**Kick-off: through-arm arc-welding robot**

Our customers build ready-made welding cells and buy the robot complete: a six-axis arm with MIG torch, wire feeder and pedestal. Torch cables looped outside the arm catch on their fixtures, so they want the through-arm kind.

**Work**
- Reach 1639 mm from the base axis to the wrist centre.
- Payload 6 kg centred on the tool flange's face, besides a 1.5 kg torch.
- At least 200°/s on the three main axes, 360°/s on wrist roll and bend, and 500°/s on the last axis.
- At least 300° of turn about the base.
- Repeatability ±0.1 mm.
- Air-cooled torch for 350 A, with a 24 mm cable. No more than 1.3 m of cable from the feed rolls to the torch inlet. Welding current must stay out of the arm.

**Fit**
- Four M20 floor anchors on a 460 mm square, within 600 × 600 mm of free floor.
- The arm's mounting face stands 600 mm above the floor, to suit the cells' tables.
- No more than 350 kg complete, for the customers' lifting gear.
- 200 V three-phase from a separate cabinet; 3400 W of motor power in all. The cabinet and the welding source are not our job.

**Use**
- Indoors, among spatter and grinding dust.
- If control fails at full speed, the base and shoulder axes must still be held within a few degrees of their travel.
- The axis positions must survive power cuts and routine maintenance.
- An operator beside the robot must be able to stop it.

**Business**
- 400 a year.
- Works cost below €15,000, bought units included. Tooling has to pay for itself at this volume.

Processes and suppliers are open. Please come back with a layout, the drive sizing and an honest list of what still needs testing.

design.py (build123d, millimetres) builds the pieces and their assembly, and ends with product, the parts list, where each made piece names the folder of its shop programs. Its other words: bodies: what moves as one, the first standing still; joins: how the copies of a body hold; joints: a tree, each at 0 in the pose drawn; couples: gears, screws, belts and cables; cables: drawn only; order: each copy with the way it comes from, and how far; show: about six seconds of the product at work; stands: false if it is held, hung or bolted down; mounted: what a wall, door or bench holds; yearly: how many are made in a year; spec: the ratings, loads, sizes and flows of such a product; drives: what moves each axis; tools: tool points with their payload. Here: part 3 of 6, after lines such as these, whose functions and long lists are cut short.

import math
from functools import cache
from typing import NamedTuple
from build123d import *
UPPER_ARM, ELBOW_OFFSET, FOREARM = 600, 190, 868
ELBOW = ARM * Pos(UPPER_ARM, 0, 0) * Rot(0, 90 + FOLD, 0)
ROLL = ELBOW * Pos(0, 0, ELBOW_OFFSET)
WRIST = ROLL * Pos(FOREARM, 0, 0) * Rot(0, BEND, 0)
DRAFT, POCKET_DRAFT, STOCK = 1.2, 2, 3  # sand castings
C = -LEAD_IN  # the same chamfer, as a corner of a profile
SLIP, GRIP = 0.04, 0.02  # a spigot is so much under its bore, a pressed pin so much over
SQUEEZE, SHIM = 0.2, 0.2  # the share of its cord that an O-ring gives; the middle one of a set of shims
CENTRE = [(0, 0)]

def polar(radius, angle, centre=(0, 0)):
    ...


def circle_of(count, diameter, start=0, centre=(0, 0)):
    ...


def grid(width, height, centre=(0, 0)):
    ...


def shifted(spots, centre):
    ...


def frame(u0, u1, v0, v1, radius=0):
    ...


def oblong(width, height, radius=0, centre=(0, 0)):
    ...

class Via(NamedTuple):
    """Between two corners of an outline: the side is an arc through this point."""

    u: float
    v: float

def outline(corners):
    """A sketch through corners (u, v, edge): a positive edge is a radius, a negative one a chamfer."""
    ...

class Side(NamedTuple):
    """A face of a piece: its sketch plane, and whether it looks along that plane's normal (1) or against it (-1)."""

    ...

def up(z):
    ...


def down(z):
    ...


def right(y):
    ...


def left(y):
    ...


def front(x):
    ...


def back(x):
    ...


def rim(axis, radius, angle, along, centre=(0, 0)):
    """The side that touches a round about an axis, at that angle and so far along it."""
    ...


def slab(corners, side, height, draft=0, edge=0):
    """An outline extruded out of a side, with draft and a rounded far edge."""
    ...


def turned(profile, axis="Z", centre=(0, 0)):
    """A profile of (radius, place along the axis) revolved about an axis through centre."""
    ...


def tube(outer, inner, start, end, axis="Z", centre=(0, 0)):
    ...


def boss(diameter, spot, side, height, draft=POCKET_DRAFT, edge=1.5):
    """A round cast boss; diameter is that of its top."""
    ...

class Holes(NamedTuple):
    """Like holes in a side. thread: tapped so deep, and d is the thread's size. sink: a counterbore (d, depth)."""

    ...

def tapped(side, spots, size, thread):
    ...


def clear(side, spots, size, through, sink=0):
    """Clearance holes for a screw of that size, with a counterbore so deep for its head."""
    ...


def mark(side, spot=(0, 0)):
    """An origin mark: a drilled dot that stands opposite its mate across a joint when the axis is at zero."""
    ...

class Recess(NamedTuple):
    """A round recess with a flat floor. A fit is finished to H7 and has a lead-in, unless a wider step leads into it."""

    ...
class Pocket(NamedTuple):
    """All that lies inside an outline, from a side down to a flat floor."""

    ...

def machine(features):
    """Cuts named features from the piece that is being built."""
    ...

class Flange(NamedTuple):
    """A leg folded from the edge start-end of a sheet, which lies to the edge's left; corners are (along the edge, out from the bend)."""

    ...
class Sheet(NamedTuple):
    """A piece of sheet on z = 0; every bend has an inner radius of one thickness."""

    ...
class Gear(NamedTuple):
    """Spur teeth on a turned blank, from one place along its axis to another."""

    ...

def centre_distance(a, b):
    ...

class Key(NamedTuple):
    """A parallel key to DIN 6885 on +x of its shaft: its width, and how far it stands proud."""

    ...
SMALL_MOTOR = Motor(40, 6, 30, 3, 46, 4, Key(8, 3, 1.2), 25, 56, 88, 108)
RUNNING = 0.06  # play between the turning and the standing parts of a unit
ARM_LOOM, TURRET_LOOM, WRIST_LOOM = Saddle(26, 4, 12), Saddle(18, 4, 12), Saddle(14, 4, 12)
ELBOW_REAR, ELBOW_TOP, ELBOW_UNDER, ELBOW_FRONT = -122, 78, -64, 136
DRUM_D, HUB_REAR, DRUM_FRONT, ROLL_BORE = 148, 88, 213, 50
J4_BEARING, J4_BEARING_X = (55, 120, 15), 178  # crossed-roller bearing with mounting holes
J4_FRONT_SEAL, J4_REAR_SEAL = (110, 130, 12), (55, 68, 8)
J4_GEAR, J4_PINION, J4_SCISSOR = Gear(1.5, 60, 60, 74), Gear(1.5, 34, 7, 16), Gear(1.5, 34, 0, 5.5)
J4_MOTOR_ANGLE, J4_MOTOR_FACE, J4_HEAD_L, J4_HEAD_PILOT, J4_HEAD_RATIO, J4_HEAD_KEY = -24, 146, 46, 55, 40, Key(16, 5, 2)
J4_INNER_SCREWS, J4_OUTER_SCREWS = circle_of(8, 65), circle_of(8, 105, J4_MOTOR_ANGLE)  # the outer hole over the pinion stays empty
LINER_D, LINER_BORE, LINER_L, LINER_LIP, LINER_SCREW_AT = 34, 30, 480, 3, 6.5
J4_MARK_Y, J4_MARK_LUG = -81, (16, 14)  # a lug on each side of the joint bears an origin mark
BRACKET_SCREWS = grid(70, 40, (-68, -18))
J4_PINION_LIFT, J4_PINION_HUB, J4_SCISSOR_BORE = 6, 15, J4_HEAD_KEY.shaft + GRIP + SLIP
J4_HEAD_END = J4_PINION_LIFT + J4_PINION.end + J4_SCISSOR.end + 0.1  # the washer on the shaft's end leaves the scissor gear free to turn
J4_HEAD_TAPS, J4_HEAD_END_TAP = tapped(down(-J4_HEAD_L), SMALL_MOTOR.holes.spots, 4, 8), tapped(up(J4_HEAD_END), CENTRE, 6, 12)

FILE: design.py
def make_gearhead_carrier():
    r = (J4_HEAD_KEY.shaft + GRIP) / 2
    with BuildPart() as carrier:
        add(turned([(0, -16), (14, -16), (14, -8 - RUNNING), (12, -8 - RUNNING), (12, J4_PINION_LIFT), (r, J4_PINION_LIFT), (r, J4_HEAD_END, C), (0, J4_HEAD_END)]))
        add(J4_HEAD_KEY.key(J4_PINION_LIFT + 1, J4_PINION_LIFT + J4_PINION.end - 1))
        machine({"End screw": J4_HEAD_END_TAP})
    return carrier.part


def make_gearhead_sun():
    m, mouth = SMALL_MOTOR, 5 - J4_HEAD_L
    with BuildPart() as sun:
        add(turned([(0, m.shaft_length - J4_HEAD_L), (m.key.shaft / 2, m.shaft_length - J4_HEAD_L), (m.key.shaft / 2, mouth, C), (m.pilot / 2 - RUNNING / 2, mouth), (m.pilot / 2 - RUNNING / 2, mouth + 6), (8, mouth + 6), (8, -16.3), (0, -16.3)]))
        add(m.key.keyway(mouth, m.shaft_length - J4_HEAD_L), mode=Mode.SUBTRACT)
    return sun.part


# ================================================================ spool and forearm
SPOOL_SEAT, SPOOL_BELL, SPOOL_STEP, SPOOL_FLARE, SPOOL_FLANGE, SPOOL_END = J4_BEARING_X + J4_BEARING[2], DRUM_FRONT + 2, 280, 385, 402, 433
SPOOL_NECK_R, SPOOL_WALL, SPOOL_SCREW_SEAT, SPOOL_SPIGOT = 54, 7, 210, 55
FOREARM_SCREWS, FOREARM_DOWEL = circle_of(8, 68, 22.5), [(-55, 30)]
SPOOL_SKIN = [(0, SPOOL_SEAT - 8), (58, SPOOL_SEAT - 8), (58, SPOOL_BELL - 5), (DRUM_D / 2, SPOOL_BELL - 2), (DRUM_D / 2, SPOOL_STEP, 4), (SPOOL_NECK_R, SPOOL_STEP + 8, 8), (SPOOL_NECK_R, SPOOL_FLARE, 14), (DRUM_D / 2, SPOOL_FLANGE, 8), (DRUM_D / 2, SPOOL_END + 8), (0, SPOOL_END + 8)]
SPOOL_ROOM = [(0, SPOOL_SEAT - 12), (22, SPOOL_SEAT - 12), (22, SPOOL_SCREW_SEAT + 2), (43, SPOOL_SCREW_SEAT + 2, 3), (43, SPOOL_BELL + 9, 3), (DRUM_D / 2 - SPOOL_WALL, SPOOL_BELL + 10, 6), (DRUM_D / 2 - SPOOL_WALL, SPOOL_STEP - 6, 4), (SPOOL_NECK_R - SPOOL_WALL, SPOOL_STEP + 1, 12), (SPOOL_NECK_R - SPOOL_WALL, SPOOL_FLARE + 4, 16), (DRUM_D / 2 - 10, SPOOL_FLANGE + 4, 4), (DRUM_D / 2 - 10, SPOOL_END - 19, 3), (22, SPOOL_END - 19), (22, SPOOL_END + 12), (0, SPOOL_END + 12)]
SPOOL_REAR = [(ROLL_BORE / 2, SPOOL_SEAT - 4, C), ((J4_BEARING[0] - SLIP) / 2, SPOOL_SEAT - 4, C), ((J4_BEARING[0] - SLIP) / 2, SPOOL_SEAT), (37.5, SPOOL_SEAT), (37.5, SPOOL_SEAT + 2), (J4_FRONT_SEAL[0] / 2, SPOOL_SEAT + 2, -1.5), (J4_FRONT_SEAL[0] / 2, SPOOL_BELL), (DRUM_D / 2 + 1, SPOOL_BELL)]
SPOOL_FRONT = [(DRUM_D / 2 + 1, SPOOL_END), ((SPOOL_SPIGOT - SLIP) / 2, SPOOL_END), ((SPOOL_SPIGOT - SLIP) / 2, SPOOL_END + 4, C), (ROLL_BORE / 2, SPOOL_END + 4, C)]
SPOOL_BACK_FACE = Recess(front(SPOOL_SCREW_SEAT + 3), 78, 3)
SPOOL_FEATURES = {
    "Bearing screws": clear(back(SPOOL_SEAT), J4_INNER_SCREWS, 5, SPOOL_SCREW_SEAT - SPOOL_SEAT + 2),
    "Ways for the driver": Holes(front(SPOOL_END), J4_INNER_SCREWS, 9.5, 20),
    "Forearm screws": tapped(front(SPOOL_END), FOREARM_SCREWS, 6, 13),
    "Dowel": Holes(front(SPOOL_END), FOREARM_DOWEL, 5 - GRIP, 9, reamed=True),
}
SPOOL_MARK = mark(right(J4_MARK_Y), (SPOOL_BELL + 7, 0))


def spool_ridge(inset):
    """The cable duct along the top of the neck."""
    foot, crest = SPOOL_NECK_R - 5 - inset, DRUM_D / 2 - 2 - inset
    return slab([(-foot, 21 - inset / 2), (foot, 21 - inset / 2), (17 - inset / 2, crest, 16 - inset), (inset / 2 - 17, crest, 16 - inset)], front(SPOOL_STEP - 12), SPOOL_FLANGE - SPOOL_STEP + 22)


def spool_lug():
    long, high = J4_MARK_LUG
    return [slab(frame(SPOOL_BELL + 2, SPOOL_BELL + 2 + long, J4_MARK_Y, -70, 2), side, high / 2, POCKET_DRAFT) for side in (up(0), down(0))]


def spool_skin():
    return turned(SPOOL_SKIN, "X") + spool_ridge(0)


def spool_room():
    return turned(SPOOL_ROOM, "X") + spool_ridge(SPOOL_WALL)


def make_spool():
    with BuildPart() as spool:
        add(spool_skin())
        add(spool_room(), mode=Mode.SUBTRACT)
        add(turned(SPOOL_REAR + SPOOL_FRONT, "X"), mode=Mode.INTERSECT)
        add(spool_lug())
        machine({"Seat of the screw heads": SPOOL_BACK_FACE, **SPOOL_FEATURES, "J4 origin mark": SPOOL_MARK})
    return spool.part


BEAM_INNER, BEAM_FLOOR, BEAM_FACE, COVER_FACE, BEAM_R, BEAM_WALL, BEAM_SLOPE = -60, -70, -95, -113, 47, 6, 10
MOTOR_BOX_END, MOTOR_BOX_LEFT, MOTOR_BOX_TOP, MOTOR_BOX_UNDER, FOREARM_SCREW_SEAT = 575, 51, 98, -48, 452
BEND_AXIS = (FOREARM, 0)
J5_MOTOR_AT, J6_MOTOR_AT, J5_MOTOR_FACE, J6_MOTOR_FACE = (537, 55), (485, 55), -68, -80
PLATE_T, PLATE, PLATE_SLOTS = 4, (46, 68), grid(26, 56)
J5_FLANGE, J5_FLANGE_T, J5_SPIGOT, J5_SEAT, J5_OUTPUT, J5_INPUT_D, J5_INPUT_FLANGE, J5_RATIO = 78, 8, 62, -68, -57, 20, 32, 50
J5_CASE_SCREWS, J5_OUTPUT_SCREWS = circle_of(8, 70, 22.5), circle_of(8, 44, 22.5)
COVER_REAR, COVER_SEAT = 449, -100
FOREARM_COVER_SCREWS = [(456, 88), (456, -38), (578, 89), (584, 12), (752, 58), (752, -17)]
GUIDE_OPENING, GUIDE_T, GUIDE_L, GUIDE_SCREWS = 80, 3, 12, [polar(49, angle) for angle in (50, 130)] + [(-47, -24)]
# A lid in the roof of the motor box gives a hand the way to the plugs of both wrist motors.
MOTOR_LID_AT, MOTOR_LID_SEAT, MOTOR_LID, MOTOR_WINDOW = (511, -4), MOTOR_BOX_TOP - 4, (102, 90), (76, 78)
MOTOR_LID_SCREWS = grid(90, 64)
# For a belt change, a loose pin of 5 goes through the beam's floor into a radial slot in the wrist plate, with the bend square downward.
# Its hole is reamed before the plug's thread is cut.
BEND_PIN_R, BEND_PIN_ANGLE = 44, -140


def beam_plan(inset, rear):
    """The side of the forearm: tall over the motors, then a beam that falls to the wrist."""
    r, top, under = BEAM_R - inset, MOTOR_BOX_TOP - inset, MOTOR_BOX_UNDER + inset
    upper, lower = polar(r, 90 - BEAM_SLOPE, BEND_AXIS), polar(r, -90 - BEAM_SLOPE, BEND_AXIS)
    fall, chin = math.tan(math.radians(BEAM_SLOPE)), 540 - inset
    return [(rear, under, 16 - inset), (chin - 2, under, 20 - inset), (chin + 6, lower[1] + (lower[0] - chin - 6) * fall, 22 + inset), lower, Via(FOREARM + r, 0), upper, (upper[0] - (top - upper[1]) / fall, top, 60), (rear, top, 16 - inset)]


FOREARM_FEATURES = {
    "Cover face": Pocket(right(BEAM_FACE - STOCK), frame(SPOOL_END - 10, FOREARM + BEAM_R + 5, MOTOR_BOX_UNDER - 5, MOTOR_BOX_TOP + 5), STOCK),
    "J5 flange seat": Recess(right(BEAM_FACE), J5_FLANGE + 2, J5_SEAT - BEAM_FACE, spots=[BEND_AXIS]),
    "J5 bore": Recess(right(J5_SEAT), J5_SPIGOT, BEAM_INNER - J5_SEAT + 1, True, [BEND_AXIS]),
    "J5 reducer screws": tapped(right(J5_SEAT), shifted(J5_CASE_SCREWS, BEND_AXIS), 3, 9.5),
    "J6 plate seat": Pocket(right(BEAM_FACE), oblong(PLATE[0] + 6, PLATE[1] + 4, 7, J6_MOTOR_AT), J6_MOTOR_FACE - BEAM_FACE),
    "J5 plate seat": Pocket(right(BEAM_FACE), oblong(PLATE[0] + 6, PLATE[1] + 4, 7, J5_MOTOR_AT), J5_MOTOR_FACE - BEAM_FACE),
    "J5 plate screws": tapped(right(J5_MOTOR_FACE), shifted(PLATE_SLOTS, J5_MOTOR_AT), 4, 9),
    "J6 plate screws": tapped(right(J6_MOTOR_FACE), shifted(PLATE_SLOTS, J6_MOTOR_AT), 4, 9),
    "Cover screws": tapped(right(BEAM_FACE), FOREARM_COVER_SCREWS, 4, 9),
    "Rear face": Pocket(back(SPOOL_END - 7), frame(BEAM_FACE - 10, MOTOR_BOX_LEFT + 5, MOTOR_BOX_UNDER - 5, MOTOR_BOX_TOP + 5), 7),
    "Spigot bore": Recess(back(SPOOL_END), SPOOL_SPIGOT, FOREARM_SCREW_SEAT - SPOOL_END + 4, True),
    "Spool screws": clear(back(SPOOL_END), FOREARM_SCREWS, 6, FOREARM_SCREW_SEAT - SPOOL_END + 3),
    "Dowel": Holes(back(SPOOL_END), FOREARM_DOWEL, 5 + GRIP, 9, reamed=True),
    "Lid seat": Pocket(up(MOTOR_BOX_TOP + 1), oblong(MOTOR_LID[0] + 2, MOTOR_LID[1] + 2, 9, MOTOR_LID_AT), MOTOR_BOX_TOP + 1 - MOTOR_LID_SEAT),
    "Window over the plugs": Pocket(up(MOTOR_LID_SEAT), oblong(*MOTOR_WINDOW, 9, MOTOR_LID_AT), 7),
    "Lid screws": tapped(up(MOTOR_LID_SEAT), shifted(MOTOR_LID_SCREWS, MOTOR_LID_AT), 4, 8),
    "Way of the bend pin": Holes(right(BEAM_FLOOR), [polar(BEND_PIN_R, BEND_PIN_ANGLE, BEND_AXIS)], 6, BEAM_INNER - BEAM_FLOOR + 1, 6.5),
}
FOREARM_BACK_FACE = Recess(front(FOREARM_SCREW_SEAT + 4), 79, 4)
GUIDE_SIDE = Side(Plane((MOTOR_BOX_END, BEAM_INNER, 0), (-math.sin(math.radians(DRAFT)), math.cos(math.radians(DRAFT)), 0), (math.cos(math.radians(DRAFT)), math.sin(math.radians(DRAFT)), 0)), 1)
GUIDE_TAPS = tapped(GUIDE_SIDE, shifted(GUIDE_SCREWS, (-BEAM_INNER, 0)), 4, 12)
FOREARM_LOOM, MOTOR_ROOM_LEFT = (484, -16), MOTOR_BOX_LEFT - BEAM_WALL
FOREARM_LOOM_TAPS = tapped(left(MOTOR_BOX_LEFT), WRIST_LOOM.spots(FOREARM_LOOM), 4, BEAM_WALL + 2)
FOREARM_MARK = mark(left(BEAM_INNER), (FOREARM - BEAM_R + 4, 0))
GUIDE_PLACE = ROLL * GUIDE_SIDE.at(-BEAM_INNER, 0)

@cache
def forearm_skin():
    """The motor box to the left of the parting, the side beam to its right."""
    rear = SPOOL_END - 5
    with BuildPart() as forearm:
        add(slab(beam_plan(0, rear), right(BEAM_INNER), BEAM_INNER - BEAM_FACE + 2, DRAFT))
        add(slab([(rear, MOTOR_BOX_UNDER, 16), (MOTOR_BOX_END, MOTOR_BOX_UNDER, 16), (MOTOR_BOX_END, MOTOR_BOX_TOP, 16), (rear, MOTOR_BOX_TOP, 16)], left(BEAM_INNER), MOTOR_BOX_LEFT - BEAM_INNER, DRAFT, 11))
        web = [(MOTOR_BOX_END - 20, -43), (712, -28, 4), (712, -20), (MOTOR_BOX_END - 20, 20)]
        add(slab(web, left(BEAM_INNER), 6, DRAFT))
        add(slab([(MOTOR_BOX_END - 20, -30), (700, -22, 4), (700, 62, 4), (MOTOR_BOX_END - 20, 88)], left(BEAM_INNER), 6, 30))
    return forearm.part


@cache
def forearm_room():
    """Motor room, belt trough and the openings between them."""
    wall = FOREARM_SCREW_SEAT + 2
    with BuildPart() as room:
        add(slab(beam_plan(BEAM_WALL, wall + 2), left(BEAM_FACE - 8), BEAM_FLOOR - BEAM_FACE + 8, DRAFT, 2))
        add([boss(11, spot, right(BEAM_FLOOR + 1), 36, 1, 0) for spot in FOREARM_COVER_SCREWS], mode=Mode.SUBTRACT)
        add(slab(frame(wall - 4, J6_MOTOR_AT[0] + 29, 20, MOTOR_BOX_TOP, 3), right(BEAM_FLOOR + 1), BEAM_FLOOR + 3 - J6_MOTOR_FACE), mode=Mode.SUBTRACT)
        add(slab(frame(wall, MOTOR_BOX_END - 9, MOTOR_BOX_UNDER + 7.5, MOTOR_BOX_TOP - 9, 8), left(BEAM_INNER + 6), MOTOR_ROOM_LEFT - BEAM_INNER - 6, 0, 5))
        for side in (-1, 1):  # ledges for the lid's screws
            add(slab(oblong(20, 16, 3, (MOTOR_LID_AT[0] + side * (MOTOR_WINDOW[0] / 2 + 11), MOTOR_BOX_TOP - 9)), left(BEAM_INNER + 6), MOTOR_ROOM_LEFT - BEAM_INNER), mode=Mode.SUBTRACT)
        for x, z in (J5_MOTOR_AT, J6_MOTOR_AT):
            add([slab(plan, left(J6_MOTOR_FACE - 4), 34) for plan in (oblong(46, 43, 3, (x, z)), oblong(16, 14, 3, (x, z + 24)))])
        add(slab(frame(wall + 12, 524, MOTOR_BOX_UNDER + 9, 14, 8), left(BEAM_FLOOR - 2), 22))
        add(tube(GUIDE_OPENING, 0, MOTOR_BOX_END - 12, MOTOR_BOX_END + 6, "X"))
    return room.part


def make_forearm():
    with BuildPart() as forearm:
        add(forearm_skin())
        add(forearm_room(), mode=Mode.SUBTRACT)
        machine({**FOREARM_FEATURES, "Seat of the screw heads": FOREARM_BACK_FACE, "Guide screws": GUIDE_TAPS, "Harness screws": FOREARM_LOOM_TAPS, "J5 origin mark": FOREARM_MARK})
    return forearm.part


MOTOR_LID_SHEET = Sheet(2, oblong(*MOTOR_LID, 8), {"Screws": clear(up(2), MOTOR_LID_SCREWS, 4, 2)})
MOTOR_LID_PLACE = ROLL * up(MOTOR_LID_SEAT).at(*MOTOR_LID_AT)


def make_motor_lid():
    return MOTOR_LID_SHEET.part()


COVER_INSIDE, COVER_GROOVE, COVER_RELIEF, COVER_CREASE, SCALLOP_D = COVER_FACE + 4, (620, 838), 0.8, 43, 9
# The scallops along the cover's sides open toward its edge.
SIDE_SCALLOPS = {
    f"Side scallop {k}": Pocket(right(COVER_FACE), [(*polar(v, angle + 90, polar(u, angle, spot)), r) for u, v, r in frame(-SCALLOP_D / 2, 16, -SCALLOP_D / 2, SCALLOP_D / 2, 4.4)], COVER_SEAT - COVER_FACE)
    for k, (spot, angle) in enumerate(zip(FOREARM_COVER_SCREWS[2:], 2 * [90 - BEAM_SLOPE, -90 - BEAM_SLOPE]), 1)
}
FOREARM_COVER_FEATURES = {
    "Joint face": Pocket(left(BEAM_FACE + STOCK), frame(COVER_REAR - 10, FOREARM + BEAM_R + 5, MOTOR_BOX_UNDER - 5, MOTOR_BOX_TOP + 5), STOCK),
    "Screws": clear(left(BEAM_FACE), FOREARM_COVER_SCREWS, 4, BEAM_FACE - COVER_FACE),
    "Corner scallops": Recess(right(COVER_FACE - 1), SCALLOP_D, COVER_SEAT - COVER_FACE + 1, spots=FOREARM_COVER_SCREWS[:2]),
    **SIDE_SCALLOPS,
}


@cache
def forearm_cover_skin():
    """Parted at the floor of its hollow."""
    rim = BEAM_FACE + 2 - COVER_INSIDE
    groove = [polar(FOREARM - x, 180 - BEAM_SLOPE, (FOREARM, side)) for x, side in zip(COVER_GROOVE + COVER_GROOVE[::-1], (-5, -5, 3, 3))]
    with BuildPart() as cover:
        add(slab(beam_plan(1, COVER_REAR), left(COVER_INSIDE), rim, DRAFT))
        add(slab(beam_plan(BEAM_WALL, COVER_REAR + 5), right(BEAM_FACE + 2), rim, POCKET_DRAFT), mode=Mode.SUBTRACT)
        add([boss(13, spot, left(COVER_INSIDE), rim, edge=0) for spot in FOREARM_COVER_SCREWS])
        add(slab(beam_plan(1, COVER_REAR), right(COVER_INSIDE), COVER_INSIDE - COVER_FACE, 30))
        add(slab([(*spot, 2) for spot in groove], left(COVER_FACE), COVER_RELIEF, 30), mode=Mode.SUBTRACT)
        add(slab([polar(along, 180 - BEAM_SLOPE, (FOREARM, -down_by)) for along, down_by in grid(160, 90, (362, COVER_CREASE + 45))], left(COVER_FACE), COVER_RELIEF, 30), mode=Mode.SUBTRACT)  # the chin is set back below the beam's edge
    return cover.part


def make_forearm_cover():
    with BuildPart() as cover:
        add(forearm_cover_skin())
        machine(FOREARM_COVER_FEATURES)
    return cover.part


GUIDE_HOLES, GUIDE_FLARE = clear(up(GUIDE_T), GUIDE_SCREWS, 4, GUIDE_T), 0.3


def make_cable_guide():
    """Closes the motor box, and turns on the end of the liner."""
    r, spigot, wall = LINER_D / 2 + 0.5, GUIDE_OPENING / 2 - 1.5, 2.5
    with BuildPart() as guide:
        add(slab([(-52, -44, 10), (44, -44, 20), (44, 46, 6), (-44, 46, 6), (-52, -10, 20)], up(0), GUIDE_T, 1))
        add(turned([(0, -GUIDE_L), (r + wall - GUIDE_FLARE, -GUIDE_L, 0.6), (r + wall, 0), (0, 0)]))
        add(turned([(spigot - 1.8, 0), (spigot - 1.6, -5), (spigot - 0.2, -5, 0.6), (spigot, 0)]))  # spigot
        add(turned([(0, -GUIDE_L), (r + GUIDE_FLARE, -GUIDE_L), (r, 0), (LINER_BORE / 2, 0), (LINER_BORE / 2 + 0.1, GUIDE_T - 1.5), (LINER_BORE / 2 + 1.5, GUIDE_T), (0, GUIDE_T)]), mode=Mode.SUBTRACT)
        machine({"Screws": GUIDE_HOLES})
    return guide.part


# ---------------------------------------------------------------- wrist belts, S3M
BELT_PITCH, BELT_W, BELT_T, GROOVE_D, GROOVE_DEPTH = 3, 6, 1.4, 2, 1.3
MOTOR_TEETH, J5_TEETH, J6_TEETH = 34, 44, 50
J5_BELT_Y, J6_BELT_Y = -88.5, -100
J5_PULLEY_Y, J5_PULLEY_L, J5_PULLEY_HUB, J5_PULLEY_PILOT, J5_PULLEY_SCREWS = -79, 15, 19, 5, circle_of(4, 26, 45)
J6_PULLEY_Y, J6_PULLEY_L = -94, 12
# The belts are long and their shafts roll upright with J4, so the driven pulleys have flanges too, in line with the motors'.
# One is turned with the pulley
PULLEY_FACE, PULLEY_RIM, PULLEY_FLANGE_T, PULLEY_FLARE, PULLEY_SEAT = 7.5, 2.5, 1.5, 0.3, 36
PULLEY_LIP, PULLEY_LIP_T, PULLEY_RING_BORE = 1, 0.5, PULLEY_SEAT + 0.1
SMALL_BEARING, SMALL_BEARING_RACE, J6_SHAFT_D, J6_FLAT = (8, 16, 5), 10.6, 8, 3.5
# One ring of each ball bearing is pressed, on the bench and by that ring; the other slides.
SMALL_SEAT, SMALL_JOURNAL, SMALL_SHOULDER = SMALL_BEARING[1] - 0.01, SMALL_BEARING[0] + 0.008, 13.5  # N7 and m5


def pulley_r(teeth):
    return teeth * BELT_PITCH / math.pi / 2 - 0.38


def pulley_flange(teeth, face, way):
    """The corners of a flange that stands on that side of the teeth, from its back to its face."""
    r = pulley_r(teeth)
    return [(r + PULLEY_RIM, face + way * PULLEY_FLANGE_T), (r + PULLEY_RIM, face + way * PULLEY_FLARE), (r + 0.5, face)]


def pulley_teeth(length):
    end = length - PULLEY_LIP_T - PULLEY_FLANGE_T
    return end - PULLEY_FACE, end


def pulley_outside(teeth, length):
    """The corners of a driven pulley from its own flange, over the teeth, to the end of the ring's seat."""
    start, end = pulley_teeth(length)
    return [*pulley_flange(teeth, start, -1), (pulley_r(teeth), start), (pulley_r(teeth), end), (PULLEY_SEAT / 2, end), (PULLEY_SEAT / 2, length)]


def pulley_lip(length):
    return tube(PULLEY_SEAT + 2 * PULLEY_LIP, PULLEY_SEAT, length - PULLEY_LIP_T, length)


def pulley_grooves(teeth, start, end):
    with BuildPart() as grooves:
        with BuildSketch(Plane.XY.offset(start)):
            with PolarLocations(pulley_r(teeth) - GROOVE_DEPTH + GROOVE_D, teeth):
                SlotCenterToCenter(GROOVE_D, GROOVE_D)
        extrude(amount=end - start)
    return grooves.part


MOTOR_PLATE_SHEET = Sheet(PLATE_T, oblong(*PLATE, 6), {
    **{f"Slot {k}": Pocket(up(PLATE_T), [(u - 2.5, v - 2.25), (u + 2.5, v - 2.25), Via(u + 4.75, v), (u + 2.5, v + 2.25), (u - 2.5, v + 2.25), Via(u - 4.75, v)], PLATE_T) for k, (u, v) in enumerate(PLATE_SLOTS, 1)},
    "Motor screws": tapped(up(PLATE_T), SMALL_MOTOR.holes.spots, 4, PLATE_T + 2),
    "Pilot": Holes(up(PLATE_T), CENTRE, SMALL_MOTOR.pilot + 0.3, PLATE_T),
})
J5_PULLEY_TEETH, J6_PULLEY_TEETH = pulley_teeth(J5_PULLEY_L), pulley_teeth(J6_PULLEY_L)
J5_PULLEY_PROFILE = [(J5_INPUT_FLANGE / 2, 0, C), (J5_PULLEY_HUB, 0, C), (J5_PULLEY_HUB, J5_PULLEY_TEETH[0] - PULLEY_FLANGE_T), *pulley_outside(J5_TEETH, J5_PULLEY_L), (SMALL_SEAT / 2, J5_PULLEY_L, C), (SMALL_SEAT / 2, J5_PULLEY_L - SMALL_BEARING[2]), (6.75, J5_PULLEY_L - SMALL_BEARING[2]), (6.75, J5_PULLEY_PILOT), (J5_INPUT_FLANGE / 2, J5_PULLEY_PILOT)]
J5_PULLEY_FEATURES = {"Screws": clear(up(J5_PULLEY_L), J5_PULLEY_SCREWS, 3, J5_PULLEY_L - J5_PULLEY_PILOT, 3.4)}
J6_PULLEY_PROFILE = [(J6_SHAFT_D / 2, 0), (5.2, 0), (5.2, J6_PULLEY_TEETH[0] - PULLEY_FLANGE_T), *pulley_outside(J6_TEETH, J6_PULLEY_L), (J6_SHAFT_D / 2, J6_PULLEY_L, C)]
J6_PULLEY_FEATURES = {"Set screw": tapped(left(pulley_r(J6_TEETH)), [(0, 6.5)], 4, 21.5)}
PULLEY_RING_PROFILE = [(PULLEY_RING_BORE / 2, PULLEY_FLANGE_T), *pulley_flange(J6_TEETH, 0, 1), (PULLEY_RING_BORE / 2, 0, C)]  # one size serves both pulleys
MOTOR_PULLEY_LIFT = J5_MOTOR_FACE - J5_BELT_Y - 12
MOTOR_PULLEY_TAP = tapped(left(10), [(0, 3.5)], 3, 6.5)


@cache
def make_motor_plate():
    return MOTOR_PLATE_SHEET.part()


def make_j5_pulley():
    with BuildPart() as pulley:
        add(turned(J5_PULLEY_PROFILE))
        add(pulley_lip(J5_PULLEY_L))
        add(pulley_grooves(J5_TEETH, *J5_PULLEY_TEETH), mode=Mode.SUBTRACT)
        machine(J5_PULLEY_FEATURES)
    return pulley.part


def make_j6_pulley():
    with BuildPart() as pulley:
        add(turned(J6_PULLEY_PROFILE))
        add(pulley_lip(J6_PULLEY_L))
        add(pulley_grooves(J6_TEETH, *J6_PULLEY_TEETH), mode=Mode.SUBTRACT)
        machine(J6_PULLEY_FEATURES)
    return pulley.part


@cache
def make_pulley_flange():
    with BuildPart() as ring:
        add(turned(PULLEY_RING_PROFILE))
    return ring.part


@cache
def make_motor_pulley():
    r, bore = pulley_r(MOTOR_TEETH), SMALL_MOTOR.key.shaft / 2
    with BuildPart() as pulley:
        add(turned([(bore, 0, C), (10, 0), (10, 7), (r + 2.5, 7), (r + 2.5, 8), (r, 8), (r, 15.5), (r + 2.5, 15.5), (r + 2.5, 16.5), (bore, 16.5)]))
        add([pulley_grooves(MOTOR_TEETH, 8, 15.5), SMALL_MOTOR.key.keyway(0, 16.5)], mode=Mode.SUBTRACT)
        machine({"Set screw": MOTOR_PULLEY_TAP._replace(depth=7)})
    return pulley.part


def make_belt(motor_at, teeth):
    """The back of a toothed belt round the motor's pulley and one on the bend axis."""
    run = Vector(BEND_AXIS) - Vector(motor_at)
    heading = math.degrees(math.atan2(run.Y, run.X))
    wrap = math.degrees(math.acos((pulley_r(MOTOR_TEETH) - pulley_r(teeth)) / run.length))

    def loop(out):
        small, large = pulley_r(MOTOR_TEETH) + out, pulley_r(teeth) + out
        return outline([polar(small, heading + wrap, motor_at), Via(*polar(small, heading + 180, motor_at)), polar(small, heading - wrap, motor_at), polar(large, heading - wrap, BEND_AXIS), Via(*polar(large, heading, BEND_AXIS)), polar(large, heading + wrap, BEND_AXIS)])

    with BuildPart() as belt:
        with BuildSketch():
            add(loop(BELT_T))
            add(loop(0), mode=Mode.SUBTRACT)
        extrude(amount=BELT_W / 2, both=True)
    return belt.part


# Hollow strain-wave gear of J5: z = 0 is the face of its flange, +z its input side.
J5_OUT_Z, J5_IN_Z, J5_PILOT, J5_PILOT_H, J5_DOWEL = J5_SEAT - J5_OUTPUT, J5_SEAT - J5_PULLEY_Y + J5_PULLEY_PILOT, 25, 4, [polar(22, 180)]
J5_CASE_HOLES = clear(up(J5_FLANGE_T), J5_CASE_SCREWS, 3, J5_FLANGE_T)
J5_OUTPUT_TAPS = Holes(down(J5_OUT_Z), J5_OUTPUT_SCREWS, 4, 7.5, 7.2)
J5_INPUT_TAPS = Holes(up(J5_IN_Z), J5_PULLEY_SCREWS, 3, 6.5, 6.2)


def make_circular_spline():
    race, r = 27 + RUNNING / 2, (J5_SPIGOT - SLIP) / 2
    with BuildPart() as case:
        add(turned([(race, -8), (r, -8, C), (r, 0), (J5_FLANGE / 2, 0), (J5_FLANGE / 2, J5_FLANGE_T), (29, J5_FLANGE_T), (29, 9.5), (J5_INPUT_D / 2 + RUNNING / 2, 9.5), (J5_INPUT_D / 2 + RUNNING / 2, 7), (22.3, 7), (22.3, -1.5), (race, -1.5), (race, -3), (race + 2, -5), (race, -7)]))
        machine({"Screws": J5_CASE_HOLES})
    return case.part


def make_flexspline():
    with BuildPart() as cup:
        add(turned([(J5_PILOT / 2, J5_OUT_Z, C), (27, J5_OUT_Z, C), (27, -7), (29, -5), (27, -3), (27, -2), (22, -2), (22, 6.5), (21, 6.5), (21, -2), (J5_INPUT_D / 2 + RUNNING / 2, -2), (J5_INPUT_D / 2 + RUNNING / 2, -6), (J5_PILOT / 2, -6)]))
        machine({"Threads": J5_OUTPUT_TAPS, "Dowel": Holes(down(J5_OUT_Z), J5_DOWEL, 4 + GRIP, 6)})
    return cup.part


def make_wave_generator():
    r, flange = J5_INPUT_D / 2, (J5_INPUT_FLANGE - GRIP) / 2
    with BuildPart() as generator:
        add(turned([(6, -6 + RUNNING), (r, -6 + RUNNING), (r, 0), (20.9, 0), (20.9, 6), (r, 6), (r, J5_IN_Z - 6), (flange, J5_IN_Z - 6), (flange, J5_IN_Z, -0.3), (6, J5_IN_Z)]))
        machine({"Threads": J5_INPUT_TAPS})
    return generator.part


# ================================================================ wrist head
PLATE_INNER, GEAR_Y, GEAR_W, CASE_FLOOR, CASE_OUTER = -49, -48, 7, -38, -30
WRIST_R, BARREL_R, BARREL_TOP, BARREL_END, FLANGE_FACE = 38, 43, 52, 112, 126
J6_SHAFT_GEAR, J6_IDLER, J6_GEAR = Gear(1, 24, 57, 57 + GEAR_W, 0.05), Gear(1, 60, 0, GEAR_W, 0.05), Gear(1, 24, 0, GEAR_W, 0.05)
TRAIN_ANGLE, HYPOID_RATIO, HYPOID_KEY = 12, 30, Key(10, 3, 1.2)
IDLER_AT = polar(centre_distance(J6_SHAFT_GEAR, J6_IDLER), TRAIN_ANGLE)
PINION_AT = polar(centre_distance(J6_IDLER, J6_GEAR), TRAIN_ANGLE, IDLER_AT)
# The hypoid pinion runs in two angular-contact bearings 7000 C: 800 N of thrust at the peak, against a static rating of 2,400 N.
PINION_BEARING, PINION_RACE, PINION_SHOULDER = (10, 26, 8), 15.4, 22
PINION_REAR, PINION_FRONT = PLATE_INNER - PINION_BEARING[2], GEAR_Y + GEAR_W + 1 + PINION_BEARING[2]
PINION_BOSS_D, PINION_BOSS_END, PINION_STEP_D, PINION_STEP_END = 29, BEAM_INNER - 9, 34, BEAM_INNER + 1
J6_SHAFT_SEAL = (J6_SHAFT_D, 18, 5)
# Shims behind the pinion's two bearings and under the flange's bearing set the hypoid mesh.
PINION_END, HOUSING_END = PINION_REAR + 0.3, BARREL_END - SHIM
PINION_TAP = Holes(down(PINION_END), CENTRE, 5, 8, 7.5)
J6_BEARING, J6_SEAL, J6_CHAMBER, TOOL_BORE, TOOL_FLANGE = (50, 66, 8), (34, 46, 7), 40, 28, 60
RETAINER_T, RETAINER_SCREWS = 7, circle_of(6, 76, 30)
RING_GEAR_SCREWS, TOOL_SCREWS, TOOL_DOWEL = circle_of(6, 42), circle_of(6, 52, 30), [polar(26, 15)]
WRIST_PLAN = [polar(WRIST_R, 96), Via(-WRIST_R, 0), polar(WRIST_R, 264), (BARREL_TOP, -BARREL_R, 20), (BARREL_END, -BARREL_R, 5), (BARREL_END, BARREL_R + 3, 5), (BARREL_TOP - 16, BARREL_R + 3, 20)]
CASE_SCREWS, PLATE_SCREWS, WRIST_DOWELS = [polar(31.5, angle) for angle in (100, 155, 205, 260)], [(104, 37), (104, -35), (68, -35)], [(-31, 0), (86, -30)]


def train_plan():
    """The room of the three J6 gears."""
    along = lambda s, t: polar(t, TRAIN_ANGLE + 90, polar(s, TRAIN_ANGLE))
    half = [(-16, 16, 12), (10, 16, 6), (26, 33, 18), (58, 33, 18), (74, 17, 6), (101, 17, 12)]
    return [(*along(s, -t), r) for s, t, r in half] + [(*along(s, t), r) for s, t, r in half[::-1]]


WRIST_PLATE_FEATURES = {
    "Reducer screws": clear(left(PLATE_INNER), J5_OUTPUT_SCREWS, 4, PLATE_INNER - J5_OUTPUT, 4.4),
    "Shaft bearing seat": Recess(left(PLATE_INNER), SMALL_BEARING[1], SMALL_BEARING[2], True),
    "Way of the shaft": Recess(left(PLATE_INNER - SMALL_BEARING[2]), SMALL_SHOULDER, 3),
    "Pinion bearing seat": Recess(left(PLATE_INNER), PINION_BEARING[1], PINION_BEARING[2] + SHIM, True, [PINION_AT]),
    "Room for the pinion's screw": Recess(left(PINION_REAR - SHIM), PINION_SHOULDER, 5, spots=[PINION_AT]),
    "Seal seat": Recess(right(J5_OUTPUT - J5_PILOT_H), J6_SHAFT_SEAL[1], J6_SHAFT_SEAL[2], True),
    "Idler pin": Holes(left(PLATE_INNER), [IDLER_AT], 6, 10, reamed=True),
    "Dowels": Holes(left(PLATE_INNER), WRIST_DOWELS, 4 - GRIP, 10, reamed=True),
    "J5 dowel": Holes(right(J5_OUTPUT), J5_DOWEL, 4 - GRIP, 10, reamed=True),
    "Case screws": tapped(left(PLATE_INNER), CASE_SCREWS, 4, 9.5),
    "Barrel screws": clear(right(J5_OUTPUT), PLATE_SCREWS, 4, PLATE_INNER - J5_OUTPUT, 4.4),
    "Grease port": tapped(right(PINION_BOSS_END), [PINION_AT], 5, 8.5),
    "J5 origin mark": mark(rim("Y", WRIST_R, 180, (PLATE_INNER + J5_OUTPUT) / 2)),
    "Slot of the bend pin": Pocket(right(J5_OUTPUT), [(*polar(v, BEND_PIN_ANGLE + 180, polar(BEND_PIN_R + u, BEND_PIN_ANGLE + 90)), r) for u, v, r in frame(-2.8, 2.8, -2.5, 2.5, 2.4)], 5),
}


def make_wrist_plate():
    with BuildPart() as plate:
        add(slab(WRIST_PLAN, right(PLATE_INNER), PLATE_INNER - J5_OUTPUT))
        add(turned([(0, J5_OUTPUT), (PINION_STEP_D / 2, J5_OUTPUT), (PINION_STEP_D / 2, PINION_STEP_END), (PINION_BOSS_D / 2, PINION_STEP_END), (PINION_BOSS_D / 2, PINION_BOSS_END, -1), (0, PINION_BOSS_END)], "Y", PINION_AT))
        add(turned([(0, J5_OUTPUT), ((J5_PILOT - GRIP) / 2, J5_OUTPUT), ((J5_PILOT - GRIP) / 2, J5_OUTPUT - J5_PILOT_H, C), (0, J5_OUTPUT - J5_PILOT_H)], "Y"))  # spigot in the reducer's output
        machine(WRIST_PLATE_FEATURES)
    return plate.part


WRIST_HOUSING_FEATURES = {
    "Joint face": Pocket(right(PLATE_INNER - STOCK), frame(-45, BARREL_END + 12, -50, 55), STOCK),
    "Gear room": Pocket(right(PLATE_INNER), train_plan(), CASE_FLOOR - PLATE_INNER),
    "Pinion bearing seat": Recess(right(CASE_FLOOR), PINION_BEARING[1], PINION_FRONT + SHIM - CASE_FLOOR, True, [PINION_AT]),
    "Way of the pinion": Recess(right(PINION_FRONT + SHIM), PINION_SHOULDER, 19, spots=[PINION_AT]),
    "Barrel screws": tapped(right(PLATE_INNER), PLATE_SCREWS, 4, 10),
    "Dowels": Holes(right(PLATE_INNER), WRIST_DOWELS, 4 + GRIP, 8, reamed=True),
    "Case screws": clear(left(CASE_OUTER), CASE_SCREWS, 4, CASE_OUTER - PLATE_INNER + STOCK, 5.5),
    "Flange end": Pocket(front(BARREL_END + 7), frame(-60, 50, -55, 55), 7 + SHIM),
    "J6 bearing seat": Recess(front(HOUSING_END), J6_BEARING[1], J6_BEARING[2], True),
    "Gear chamber": Recess(front(BARREL_END - J6_BEARING[2]), 62, J6_CHAMBER),
    "Seal seat": Recess(front(BARREL_END - J6_BEARING[2] - J6_CHAMBER), J6_SEAL[1], J6_SEAL[2], True),
    "Way of the flange": Recess(front(BARREL_END - J6_BEARING[2] - J6_CHAMBER - J6_SEAL[2]), J6_SEAL[0] + 4, 8),
    "Retainer screws": tapped(front(HOUSING_END), RETAINER_SCREWS, 3, 7),
    "Grease outlet": tapped(left(BARREL_R - 1), [(BARREL_END - 20, 0)], 5, 13),
}


@cache
def wrist_housing_skin():
    """A flat gear case on the bend axis, with the barrel of J6 standing on it; parted at the joint face."""
    plan = [corner if isinstance(corner, Via) or corner[0] != BARREL_END else (BARREL_END + 4, *corner[1:]) for corner in WRIST_PLAN]
    with BuildPart() as barrel:
        add(slab([(PLATE_INNER, -BARREL_R), polar(BARREL_R - 1.5, -88), Via(BARREL_R - 1.5, 0), polar(BARREL_R - 1.5, 85), (PLATE_INNER, BARREL_R + 2.5)], front(BARREL_TOP - 5), 80))
        add(slab(frame(BARREL_TOP - 1, BARREL_END + 4, -60, 60), left(PLATE_INNER), 100, DRAFT), mode=Mode.INTERSECT)
    with BuildPart() as housing:
        add(slab(plan, left(PLATE_INNER), CASE_OUTER - PLATE_INNER, POCKET_DRAFT, 2))
        add(barrel.part)
        add(slab(plan, right(PLATE_INNER), STOCK, POCKET_DRAFT))
    return housing.part


def wrist_housing_room():
    """The cored bore of the barrel."""
    return turned([(0, BARREL_TOP + 16), (27, BARREL_TOP + 16, 3), (28, BARREL_END + 8), (0, BARREL_END + 8)], "X")


def make_wrist_housing():
    with BuildPart() as housing:
        add(wrist_housing_skin())
        add(wrist_housing_room(), mode=Mode.SUBTRACT)
        machine(WRIST_HOUSING_FEATURES)
    return housing.part


J6_SHAFT_END = GEAR_Y - J6_SHAFT_GEAR.start
J6_SHOULDER, J6_TRACK = PLATE_INNER - J6_SHAFT_END, J5_OUTPUT - J5_PILOT_H - 1 - J6_SHAFT_END
J6_SHAFT_RELIEF = (J6_SHAFT_D - SLIP, 0, J6_TRACK)  # up to the seal's track the shaft is ground under size, for the pulley and its outer bearing
J6_SHAFT_PROFILE = [(0, 0), (SMALL_JOURNAL / 2, 0, C), (SMALL_JOURNAL / 2, J6_SHOULDER), (5.2, J6_SHOULDER), (5.2, J6_SHAFT_GEAR.start, 0.6), (J6_SHAFT_GEAR.tip, J6_SHAFT_GEAR.start, -0.3), (J6_SHAFT_GEAR.tip, J6_SHAFT_GEAR.end, -0.3), (0, J6_SHAFT_GEAR.end)]
J6_SHAFT_CENTRE = [(0, 0), (1, 0), (0, 1.7)]
J6_SHAFT_FEATURES = {"Flat": Pocket(left(J6_SHAFT_D / 2 + 1), frame(-12, 12, -8, 9, 4), J6_SHAFT_D / 2 + 1 - J6_FLAT)}
J6_IDLER_PROFILE = [(SMALL_SEAT / 2, 0, C), (J6_IDLER.tip, 0, -0.3), (J6_IDLER.tip, GEAR_W, -0.3), (6.75, GEAR_W), (6.75, SMALL_BEARING[2]), (SMALL_SEAT / 2, SMALL_BEARING[2])]
J6_GEAR_FROM, J6_GEAR_END, J6_GEAR_HUB, J6_GEAR_BORE = PLATE_INNER - GEAR_Y, GEAR_W + 1, 7.5, PINION_BEARING[0] + 0.03
J6_GEAR_PROFILE = [(J6_GEAR_BORE / 2, J6_GEAR_FROM), (J6_GEAR_HUB, J6_GEAR_FROM), (J6_GEAR_HUB, 0, 0.6), (J6_GEAR.tip, 0, -0.3), (J6_GEAR.tip, GEAR_W, -0.3), (J6_GEAR_HUB, GEAR_W, 0.6), (J6_GEAR_HUB, J6_GEAR_END), (J6_GEAR_BORE / 2, J6_GEAR_END)]
IDLER_PIN_ROUNDS = [(6 + GRIP, -7, 0), (SMALL_BEARING[0] - SLIP, GEAR_Y - PLATE_INNER, 7)]  # in the plate, in the bearing
IDLER_PIN_PROFILE = [(0, -7), (IDLER_PIN_ROUNDS[0][0] / 2, -7, C), (IDLER_PIN_ROUNDS[0][0] / 2, 0), (5.2, 0), (5.2, GEAR_Y - PLATE_INNER), (IDLER_PIN_ROUNDS[1][0] / 2, GEAR_Y - PLATE_INNER), (IDLER_PIN_ROUNDS[1][0] / 2, 7, C), (0, 7)]
RETAINER_PROFILE = [(30.7, 0), (BARREL_R - 1.5, 0, C), (BARREL_R - 1.5, RETAINER_T, -1), (30.7, RETAINER_T, C)]
RETAINER_FEATURES = {
    "Screws": clear(up(RETAINER_T), RETAINER_SCREWS, 3, RETAINER_T),
    "J6 origin mark": mark(up(RETAINER_T), (TOOL_FLANGE / 2 + 4, 0)),
    "Way of the twist pin": Holes(rim("Z", BARREL_R - 1.5, 180, RETAINER_T / 2), CENTRE, 3, BARREL_R - 1.5 - TOOL_FLANGE / 2, reamed=True),
}
FLANGE_L = FLANGE_FACE - BARREL_END
TOOL_FLANGE_PROFILE = [(TOOL_BORE / 2, BARREL_TOP - BARREL_END, -1), (J6_SEAL[0] / 2, BARREL_TOP - BARREL_END, -1), (J6_SEAL[0] / 2, 0.2 - J6_BEARING[2]), (J6_BEARING[0] / 2, 0.2 - J6_BEARING[2], C), (J6_BEARING[0] / 2, 0), (27, 0), (27, 1), (TOOL_FLANGE / 2, 1, C), (TOOL_FLANGE / 2, FLANGE_L, C), (TOOL_BORE / 2, FLANGE_L, C)]
TOOL_FLANGE_FEATURES = {
    "Ring gear screws": clear(up(FLANGE_L), RING_GEAR_SCREWS, 4, FLANGE_L + J6_BEARING[2], 4.5),
    "Tool screws": tapped(up(FLANGE_L), TOOL_SCREWS, 4, 8.5),
    "Tool dowel": Holes(up(FLANGE_L), TOOL_DOWEL, 4 - GRIP, 5, reamed=True),
    "J6 origin mark": mark(rim("Z", TOOL_FLANGE / 2, 0, FLANGE_L - 4)),
    "Slot of the twist pin": Pocket(rim("Z", TOOL_FLANGE / 2 + 1, 180, RETAINER_T / 2), oblong(3, 3.8, 1.4), 5.5),
}
RING_GEAR_L = BARREL_END - J6_BEARING[2] - 88
RING_GEAR_TAPS = Holes(up(0), RING_GEAR_SCREWS, 4, 10, 9.5)


def make_j6_shaft():
    with BuildPart() as shaft:
        add(turned(J6_SHAFT_PROFILE))
        add([J6_SHAFT_GEAR.gaps(), turned(J6_SHAFT_CENTRE), tube(J6_SHAFT_D + 1, *J6_SHAFT_RELIEF)], mode=Mode.SUBTRACT)
        machine(J6_SHAFT_FEATURES)
    return shaft.part


def make_j6_idler():
    with BuildPart() as idler:
        add(turned(J6_IDLER_PROFILE))
        add(J6_IDLER.gaps(), mode=Mode.SUBTRACT)
    return idler.part


def make_j6_gear():
    with BuildPart() as gear:
        add(turned(J6_GEAR_PROFILE))
        add([J6_GEAR.gaps(), HYPOID_KEY.keyway(J6_GEAR_FROM, J6_GEAR_END)], mode=Mode.SUBTRACT)
    return gear.part


def make_idler_pin():
    with BuildPart() as pin:
        add(turned(IDLER_PIN_PROFILE))
    return pin.part


def make_bearing_retainer():
    with BuildPart() as retainer:
        add(turned(RETAINER_PROFILE))
        machine(RETAINER_FEATURES)
    return retainer.part


def make_tool_flange():
    with BuildPart() as flange:
        add(turned(TOOL_FLANGE_PROFILE))
        machine(TOOL_FLANGE_FEATURES)
    return flange.part


# The hypoid ring and pinion are bought as a lapped pair
def make_hypoid_ring():
    with BuildPart() as ring:
        add(turned([(J6_SEAL[0] / 2 + 0.02, 0, C), (27, 0), (27, -1), (30.5, -1), (30.5, -RING_GEAR_L), (20, -RING_GEAR_L), (20, 3 - RING_GEAR_L), (J6_SEAL[0] / 2 + 0.02, 3 - RING_GEAR_L)]))
        machine({"Threads": RING_GEAR_TAPS})
    return ring.part


def make_hypoid_pinion():
    """Along z as the wrist's y."""
    r = PINION_BEARING[0] / 2 + 0.004  # m5
    with BuildPart() as pinion:
        add(turned([(0, PINION_END), (r, PINION_END, C), (r, PINION_FRONT), (6.5, PINION_FRONT), (6.5, PINION_FRONT + 2), (5.5, PINION_FRONT + 3), (5.5, -26), (4.5, -15), (0, -15)]))
        add(make_hypoid_key(), mode=Mode.SUBTRACT)
        machine({"End screw": PINION_TAP})
    return pinion.part


def make_hypoid_key():
    top = HYPOID_KEY.shaft / 2 + HYPOID_KEY.proud
    with BuildPart() as key:
        add(slab(frame(top - HYPOID_KEY.width, top, 0.01 - HYPOID_KEY.width / 2, HYPOID_KEY.width / 2 - 0.01), up(GEAR_Y + 0.5), 6))
    return key.part


# ================================================================ torch
INSULATOR_T, MOUNT_D, MOUNT_L, HANDLE_D, HANDLE_END, SHANK_D, SHANK_END = 8, 68, 72, 56, 146, 34, 258
NECK_D, NECK_STRAIGHT, NECK_R, NECK_ANGLE, NECK_TAIL, NOZZLE_D, NOZZLE_L, STICK_OUT = 24, 264, 120, 45, 8, 27, 72, 12
TORCH = WRIST * front(FLANGE_FACE + INSULATOR_T).at()
# The insulator is a disc with a sleeve that lines the flange's whole bore and centres the mount's stem.
# One dowel clocks it on the flange and another clocks the mount on it, each in a blind hole.
MOUNT_STEM, MOUNT_DOWEL, INSULATOR_END = 24, [polar(26, 180)], BARREL_TOP - FLANGE_FACE - 4
INSULATOR_PROFILE = [(MOUNT_STEM / 2, INSULATOR_END), ((TOOL_BORE - SLIP) / 2, INSULATOR_END, C), ((TOOL_BORE - SLIP) / 2, 0), (MOUNT_D / 2, 0, C), (MOUNT_D / 2, INSULATOR_T, C), (MOUNT_STEM / 2, INSULATOR_T, C)]
INSULATOR_FEATURES = {
    "Screws": clear(up(INSULATOR_T), TOOL_SCREWS, 4, INSULATOR_T),
    "Dowel of the mount": Holes(up(INSULATOR_T), MOUNT_DOWEL, 4 + GRIP, 4.5, reamed=True),
    "Dowel of the flange": Holes(down(0), TOOL_DOWEL, 4 + GRIP, 4.5, reamed=True),
}
MOUNT_DOWEL_HOLE = Holes(down(0), MOUNT_DOWEL, 4 - GRIP, 5)
MOUNT_HOLES = Holes(up(MOUNT_L), TOOL_SCREWS, 4.5, MOUNT_L + 1, sink=(8, MOUNT_L - 5))
NECK_END = Pos(0, -NECK_R, NECK_STRAIGHT) * Rot(NECK_ANGLE, 0, 0) * Pos(0, NECK_R, 0)
NOZZLE = NECK_END * Pos(0, 0, NECK_TAIL)
TORCH_INLET, MOUNT_THREAD, NECK_TURN = -92, 36, 8


def make_torch_insulator():
    with BuildPart() as insulator:
        add(turned(INSULATOR_PROFILE))
        machine(INSULATOR_FEATURES)
    return insulator.part


def make_torch_mount():
    with BuildPart() as mount:
        add(turned([(4, TORCH_INLET), ((MOUNT_STEM - SLIP) / 2, TORCH_INLET, -1), ((MOUNT_STEM - SLIP) / 2, 0), (MOUNT_D / 2, 0, -1), (MOUNT_D / 2, MOUNT_L - 8), (MOUNT_D / 2 - 2, MOUNT_L), (21.5, MOUNT_L), (21.5, MOUNT_L + 6), (MOUNT_THREAD / 2, MOUNT_L + 6), (MOUNT_THREAD / 2, MOUNT_L + 20, C), (4, MOUNT_L + 20)]))
        machine({"Screws": MOUNT_HOLES, "Dowel": MOUNT_DOWEL_HOLE})
    return mount.part


def make_torch_body():
    with BuildPart() as body:
        add(turned([(4, MOUNT_L + 22), (MOUNT_THREAD / 2, MOUNT_L + 22), (MOUNT_THREAD / 2, MOUNT_L + 6), (HANDLE_D / 2, MOUNT_L + 6, 2), (HANDLE_D / 2 - 1, HANDLE_END, 6), (SHANK_D / 2 + 2, HANDLE_END + 6), (SHANK_D / 2, SHANK_END, 3), (4, SHANK_END)]))
        add(tube(16, 0, 12, 32, "Y", (0, HANDLE_END + 18)))  # clamp screw of the neck
    return body.part


def make_torch_neck():
    with BuildPart() as neck:
        add(tube(NECK_D, 8, SHANK_END, NECK_STRAIGHT))
        with BuildSketch(Plane.XY.offset(NECK_STRAIGHT)):
            Circle(NECK_D / 2)
            Circle(4, mode=Mode.SUBTRACT)
        revolve(axis=Axis((0, -NECK_R, NECK_STRAIGHT), (1, 0, 0)), revolution_arc=NECK_ANGLE)
        add(NECK_END * tube(NECK_D, 8, 0, NECK_TAIL))
    return neck.part


def make_nozzle():
    return turned([(10, 0), (NOZZLE_D / 2, 0, -1), (NOZZLE_D / 2, NOZZLE_L - 26), (9.5, NOZZLE_L), (8, NOZZLE_L), (11, NOZZLE_L - 26), (11, 14), (10, 14)])


def make_contact_tip():
    """Gas diffuser and tip, with the wire standing out."""
    with BuildPart() as tip:
        add(turned([(0, 36), (4, 34), (4, 0), (10, 0), (10, 14), (7, 16), (7, 40), (4, 42), (4, NOZZLE_L - 6), (2.5, NOZZLE_L), (0.6, NOZZLE_L), (0.6, NOZZLE_L + STICK_OUT), (0, NOZZLE_L + STICK_OUT)]))
        add([tube(3.5, 0, -8, 8, axis, (0, 28)) for axis in "XY"], mode=Mode.SUBTRACT)  # gas ports
    return tip.part


# ================================================================ wire feeder, in the frame of the roll axis
FEEDER_REAR, FEEDER_FRONT, FEEDER_NEAR, FEEDER_FAR, FEEDER_TOP, HOOD_EDGE = -221, -12, 35, 125, 122, 50
BRACKET_T, RAIL_H, RAIL_W, RAIL_L, RAILS = 5, 20, 25, 96, (-180, -62)

FEEDER_UNDER = ELBOW_TOP + BRACKET_T + RAIL_H - ELBOW_OFFSET
RAIL_Y, RAIL_UPPER_SCREWS, RAIL_LOWER_SCREWS = 80, [(0, -12), (0, 12)], [(0, -36), (0, 36)]
DRIVE_X, DRIVE_HALF, DRIVE_FACE, ROLL_D, ROLL_PITCH = -111, 64, -30, 36, 58
KNOB_ROOT, KNOB_LEAN = (72, 54), 28
FEEDER_PLUG_AT, GAS_AT, LUG_X = (82, 78), (52, 30), -244
BRACKET_LIP = Flange((-200, 132), (-200, -50), -90, [(0, 0), (182, 0), (182, 18, 5), (0, 18, 5)])
FEEDER_BRACKET_SHEET = Sheet(BRACKET_T, [(-200, -50), (-20, -50, 6), (-20, 20, 6), (-40, 132, 8), (-200, 132)], {
    "Elbow screws": clear(up(BRACKET_T), BRACKET_SCREWS, 6, BRACKET_T),
    "Rail screws": clear(down(0), [spot for x in RAILS for spot in shifted(RAIL_LOWER_SCREWS, (x, RAIL_Y))], 6, BRACKET_T),
}, (BRACKET_LIP,))
RAIL_FEATURES = {"Feeder screws": clear(down(0), RAIL_UPPER_SCREWS, 6, RAIL_H, 12), "Bracket screws": tapped(down(0), RAIL_LOWER_SCREWS, 6, RAIL_H + 2)}
RAIL_PLACES = [ELBOW * Pos(x, RAIL_Y, ELBOW_TOP + BRACKET_T) for x in RAILS]
FEEDER_TAPS = Holes(down(FEEDER_UNDER), [spot for x in RAILS for spot in shifted(RAIL_UPPER_SCREWS, (x, RAIL_Y))], 6, 10, 9.5)


def make_feeder_bracket():
    return FEEDER_BRACKET_SHEET.part()


@cache
def make_feeder_rail():
    """Insulates the live feeder from the arm."""
    with BuildPart() as rail:
        extrude(outline(oblong(RAIL_W, RAIL_L)), amount=RAIL_H)
        machine(RAIL_FEATURES)
    return rail.part


def make_feeder_case():
    with BuildPart() as case:
        add(slab(frame(FEEDER_REAR, FEEDER_FRONT, FEEDER_NEAR, FEEDER_FAR, 2), up(FEEDER_UNDER), FEEDER_TOP - FEEDER_UNDER))
        add(slab(frame(FEEDER_REAR + 2, FEEDER_FRONT - 2, FEEDER_NEAR + 2, FEEDER_FAR - 2), up(FEEDER_UNDER + 12), FEEDER_TOP - FEEDER_UNDER), mode=Mode.SUBTRACT)
        add(turned([(0, 22), (7, 22), (7, 24), (13, 26), (13, 33), (7, 33), (7, FEEDER_NEAR + 1), (0, FEEDER_NEAR + 1)], "Y", (-200, FEEDER_UNDER + 22)))  # hand wheel of the stand
        add(slab(oblong(30, 14, 2, (FEEDER_PLUG_AT[0], FEEDER_TOP - 14)), back(FEEDER_REAR), 4))  # jog switch
        machine({"Threads": FEEDER_TAPS})
    return case.part


def make_feeder_hood():
    near, far, top, t = FEEDER_NEAR, FEEDER_FAR, FEEDER_TOP, 1.5
    with BuildPart() as hood:
        add(slab([(near - t, HOOD_EDGE + 7), (near, HOOD_EDGE + 7), (near, top), (far, top), (far, FEEDER_UNDER), (far + t, FEEDER_UNDER), (far + t, top + t, 1.4), (near - t, top + t, 1.4)], front(FEEDER_REAR), FEEDER_FRONT - FEEDER_REAR))
        add([tube(9, 0, near - t - 3, near - t, "Y", (x, HOOD_EDGE + 16)) for x in (FEEDER_REAR + 12, FEEDER_FRONT - 12)])
        add([boss(7, ((FEEDER_REAR + FEEDER_FRONT) / 2 + side * x, near + 18), up(top + t), 4, 10, 1) for side in (-1, 1) for x in (53, 86)])  # screw heads
    return hood.part


def make_feeder_motor():
    """Gear motor with tachometer."""
    with BuildPart() as motor:
        add(slab(oblong(80, 80, 10, (DRIVE_X, -20)), left(FEEDER_NEAR + 2), 70))
        add(turned([(0, 20), (32, 20), (32, 100, 3), (18, 100), (18, 114, 2), (0, 114)], "Z", (DRIVE_X, FEEDER_NEAR + 40)))
    return motor.part


def make_gas_valve():
    with BuildPart() as valve:
        add(slab(oblong(24, 44, 3, (GAS_AT[0], GAS_AT[1] + 10)), front(FEEDER_REAR + 2), 30))
    return valve.part


def make_gas_nipple():
    x = FEEDER_REAR
    return turned([(0, x), (8, x), (8, x - 12), (6, x - 12), (6, x - 18), (8.5, x - 18), (8.5, x - 32), (6.5, x - 32), (6.5, x - 58), (0, x - 58)], "X", GAS_AT)


def make_feeder_plug():
    """The angled plug of the control cable."""
    y, z = FEEDER_PLUG_AT
    with BuildPart() as plug:
        add(turned([(0, FEEDER_REAR), (19, FEEDER_REAR), (19, FEEDER_REAR - 18, -1), (15, FEEDER_REAR - 18), (15, FEEDER_REAR - 28), (0, FEEDER_REAR - 28)], "X", FEEDER_PLUG_AT))
        with BuildSketch(Plane.YZ.offset(FEEDER_REAR - 28)):
            with Locations(FEEDER_PLUG_AT):
                Circle(15)
        revolve(axis=Axis((FEEDER_REAR - 28, y, z - 18), (0, -1, 0)), revolution_arc=90)
        add(turned([(0, z - 18), (15, z - 18), (15, z - 44), (11, z - 48), (11, z - 66), (0, z - 66)], "Z", (FEEDER_REAR - 46, y)))
    return plug.part


def make_drive_housing():
    x0, x1 = DRIVE_X - DRIVE_HALF, DRIVE_X + DRIVE_HALF
    ears = [(DRIVE_X + side * 52, -39) for side in (-1, 1)]
    with BuildPart() as housing:
        add(slab([(x0, -50, 10), (DRIVE_X - 34, -50), Via(DRIVE_X, -66), (DRIVE_X + 34, -50), (x1, -50, 10), (x1, 56, 6), (x0, 56, 6)], right(FEEDER_NEAR), 25))
        add(slab(frame(x0, x1, -46, 52, 5), right(10), 34))
        add([boss(20, ear, right(10), 10 - DRIVE_FACE, 0) for ear in ears])
        add(slab(frame(DRIVE_X - 42, DRIVE_X + 42, -44, -4, 3), right(-24), 8))
        add(slab(frame(DRIVE_X - 12, DRIVE_X + 12, -46, -4, 3), right(-32), 5))
        add(slab(frame(x0 + 8, x1 - 8, -40, 44, 8), right(10), 28), mode=Mode.SUBTRACT)
        add([tube(9, 0, DRIVE_FACE, DRIVE_FACE + 6, "Y", ear) for ear in ears], mode=Mode.SUBTRACT)
        add([tube(9, 0, -35, -32, "Y", (DRIVE_X + side * ROLL_PITCH / 2, -ROLL_D / 2)) for side in (-1, 1)])  # nuts of the rolls
        add(slab(oblong(6, 20, 2, (DRIVE_X, -16)), right(-37), 10))  # thumb screw of the wire guide
        add([tube(4, 0, x0, x1, "X"), *[place * make_pressure_arm() for place in knob_places(Location())]], mode=Mode.SUBTRACT)
    return housing.part
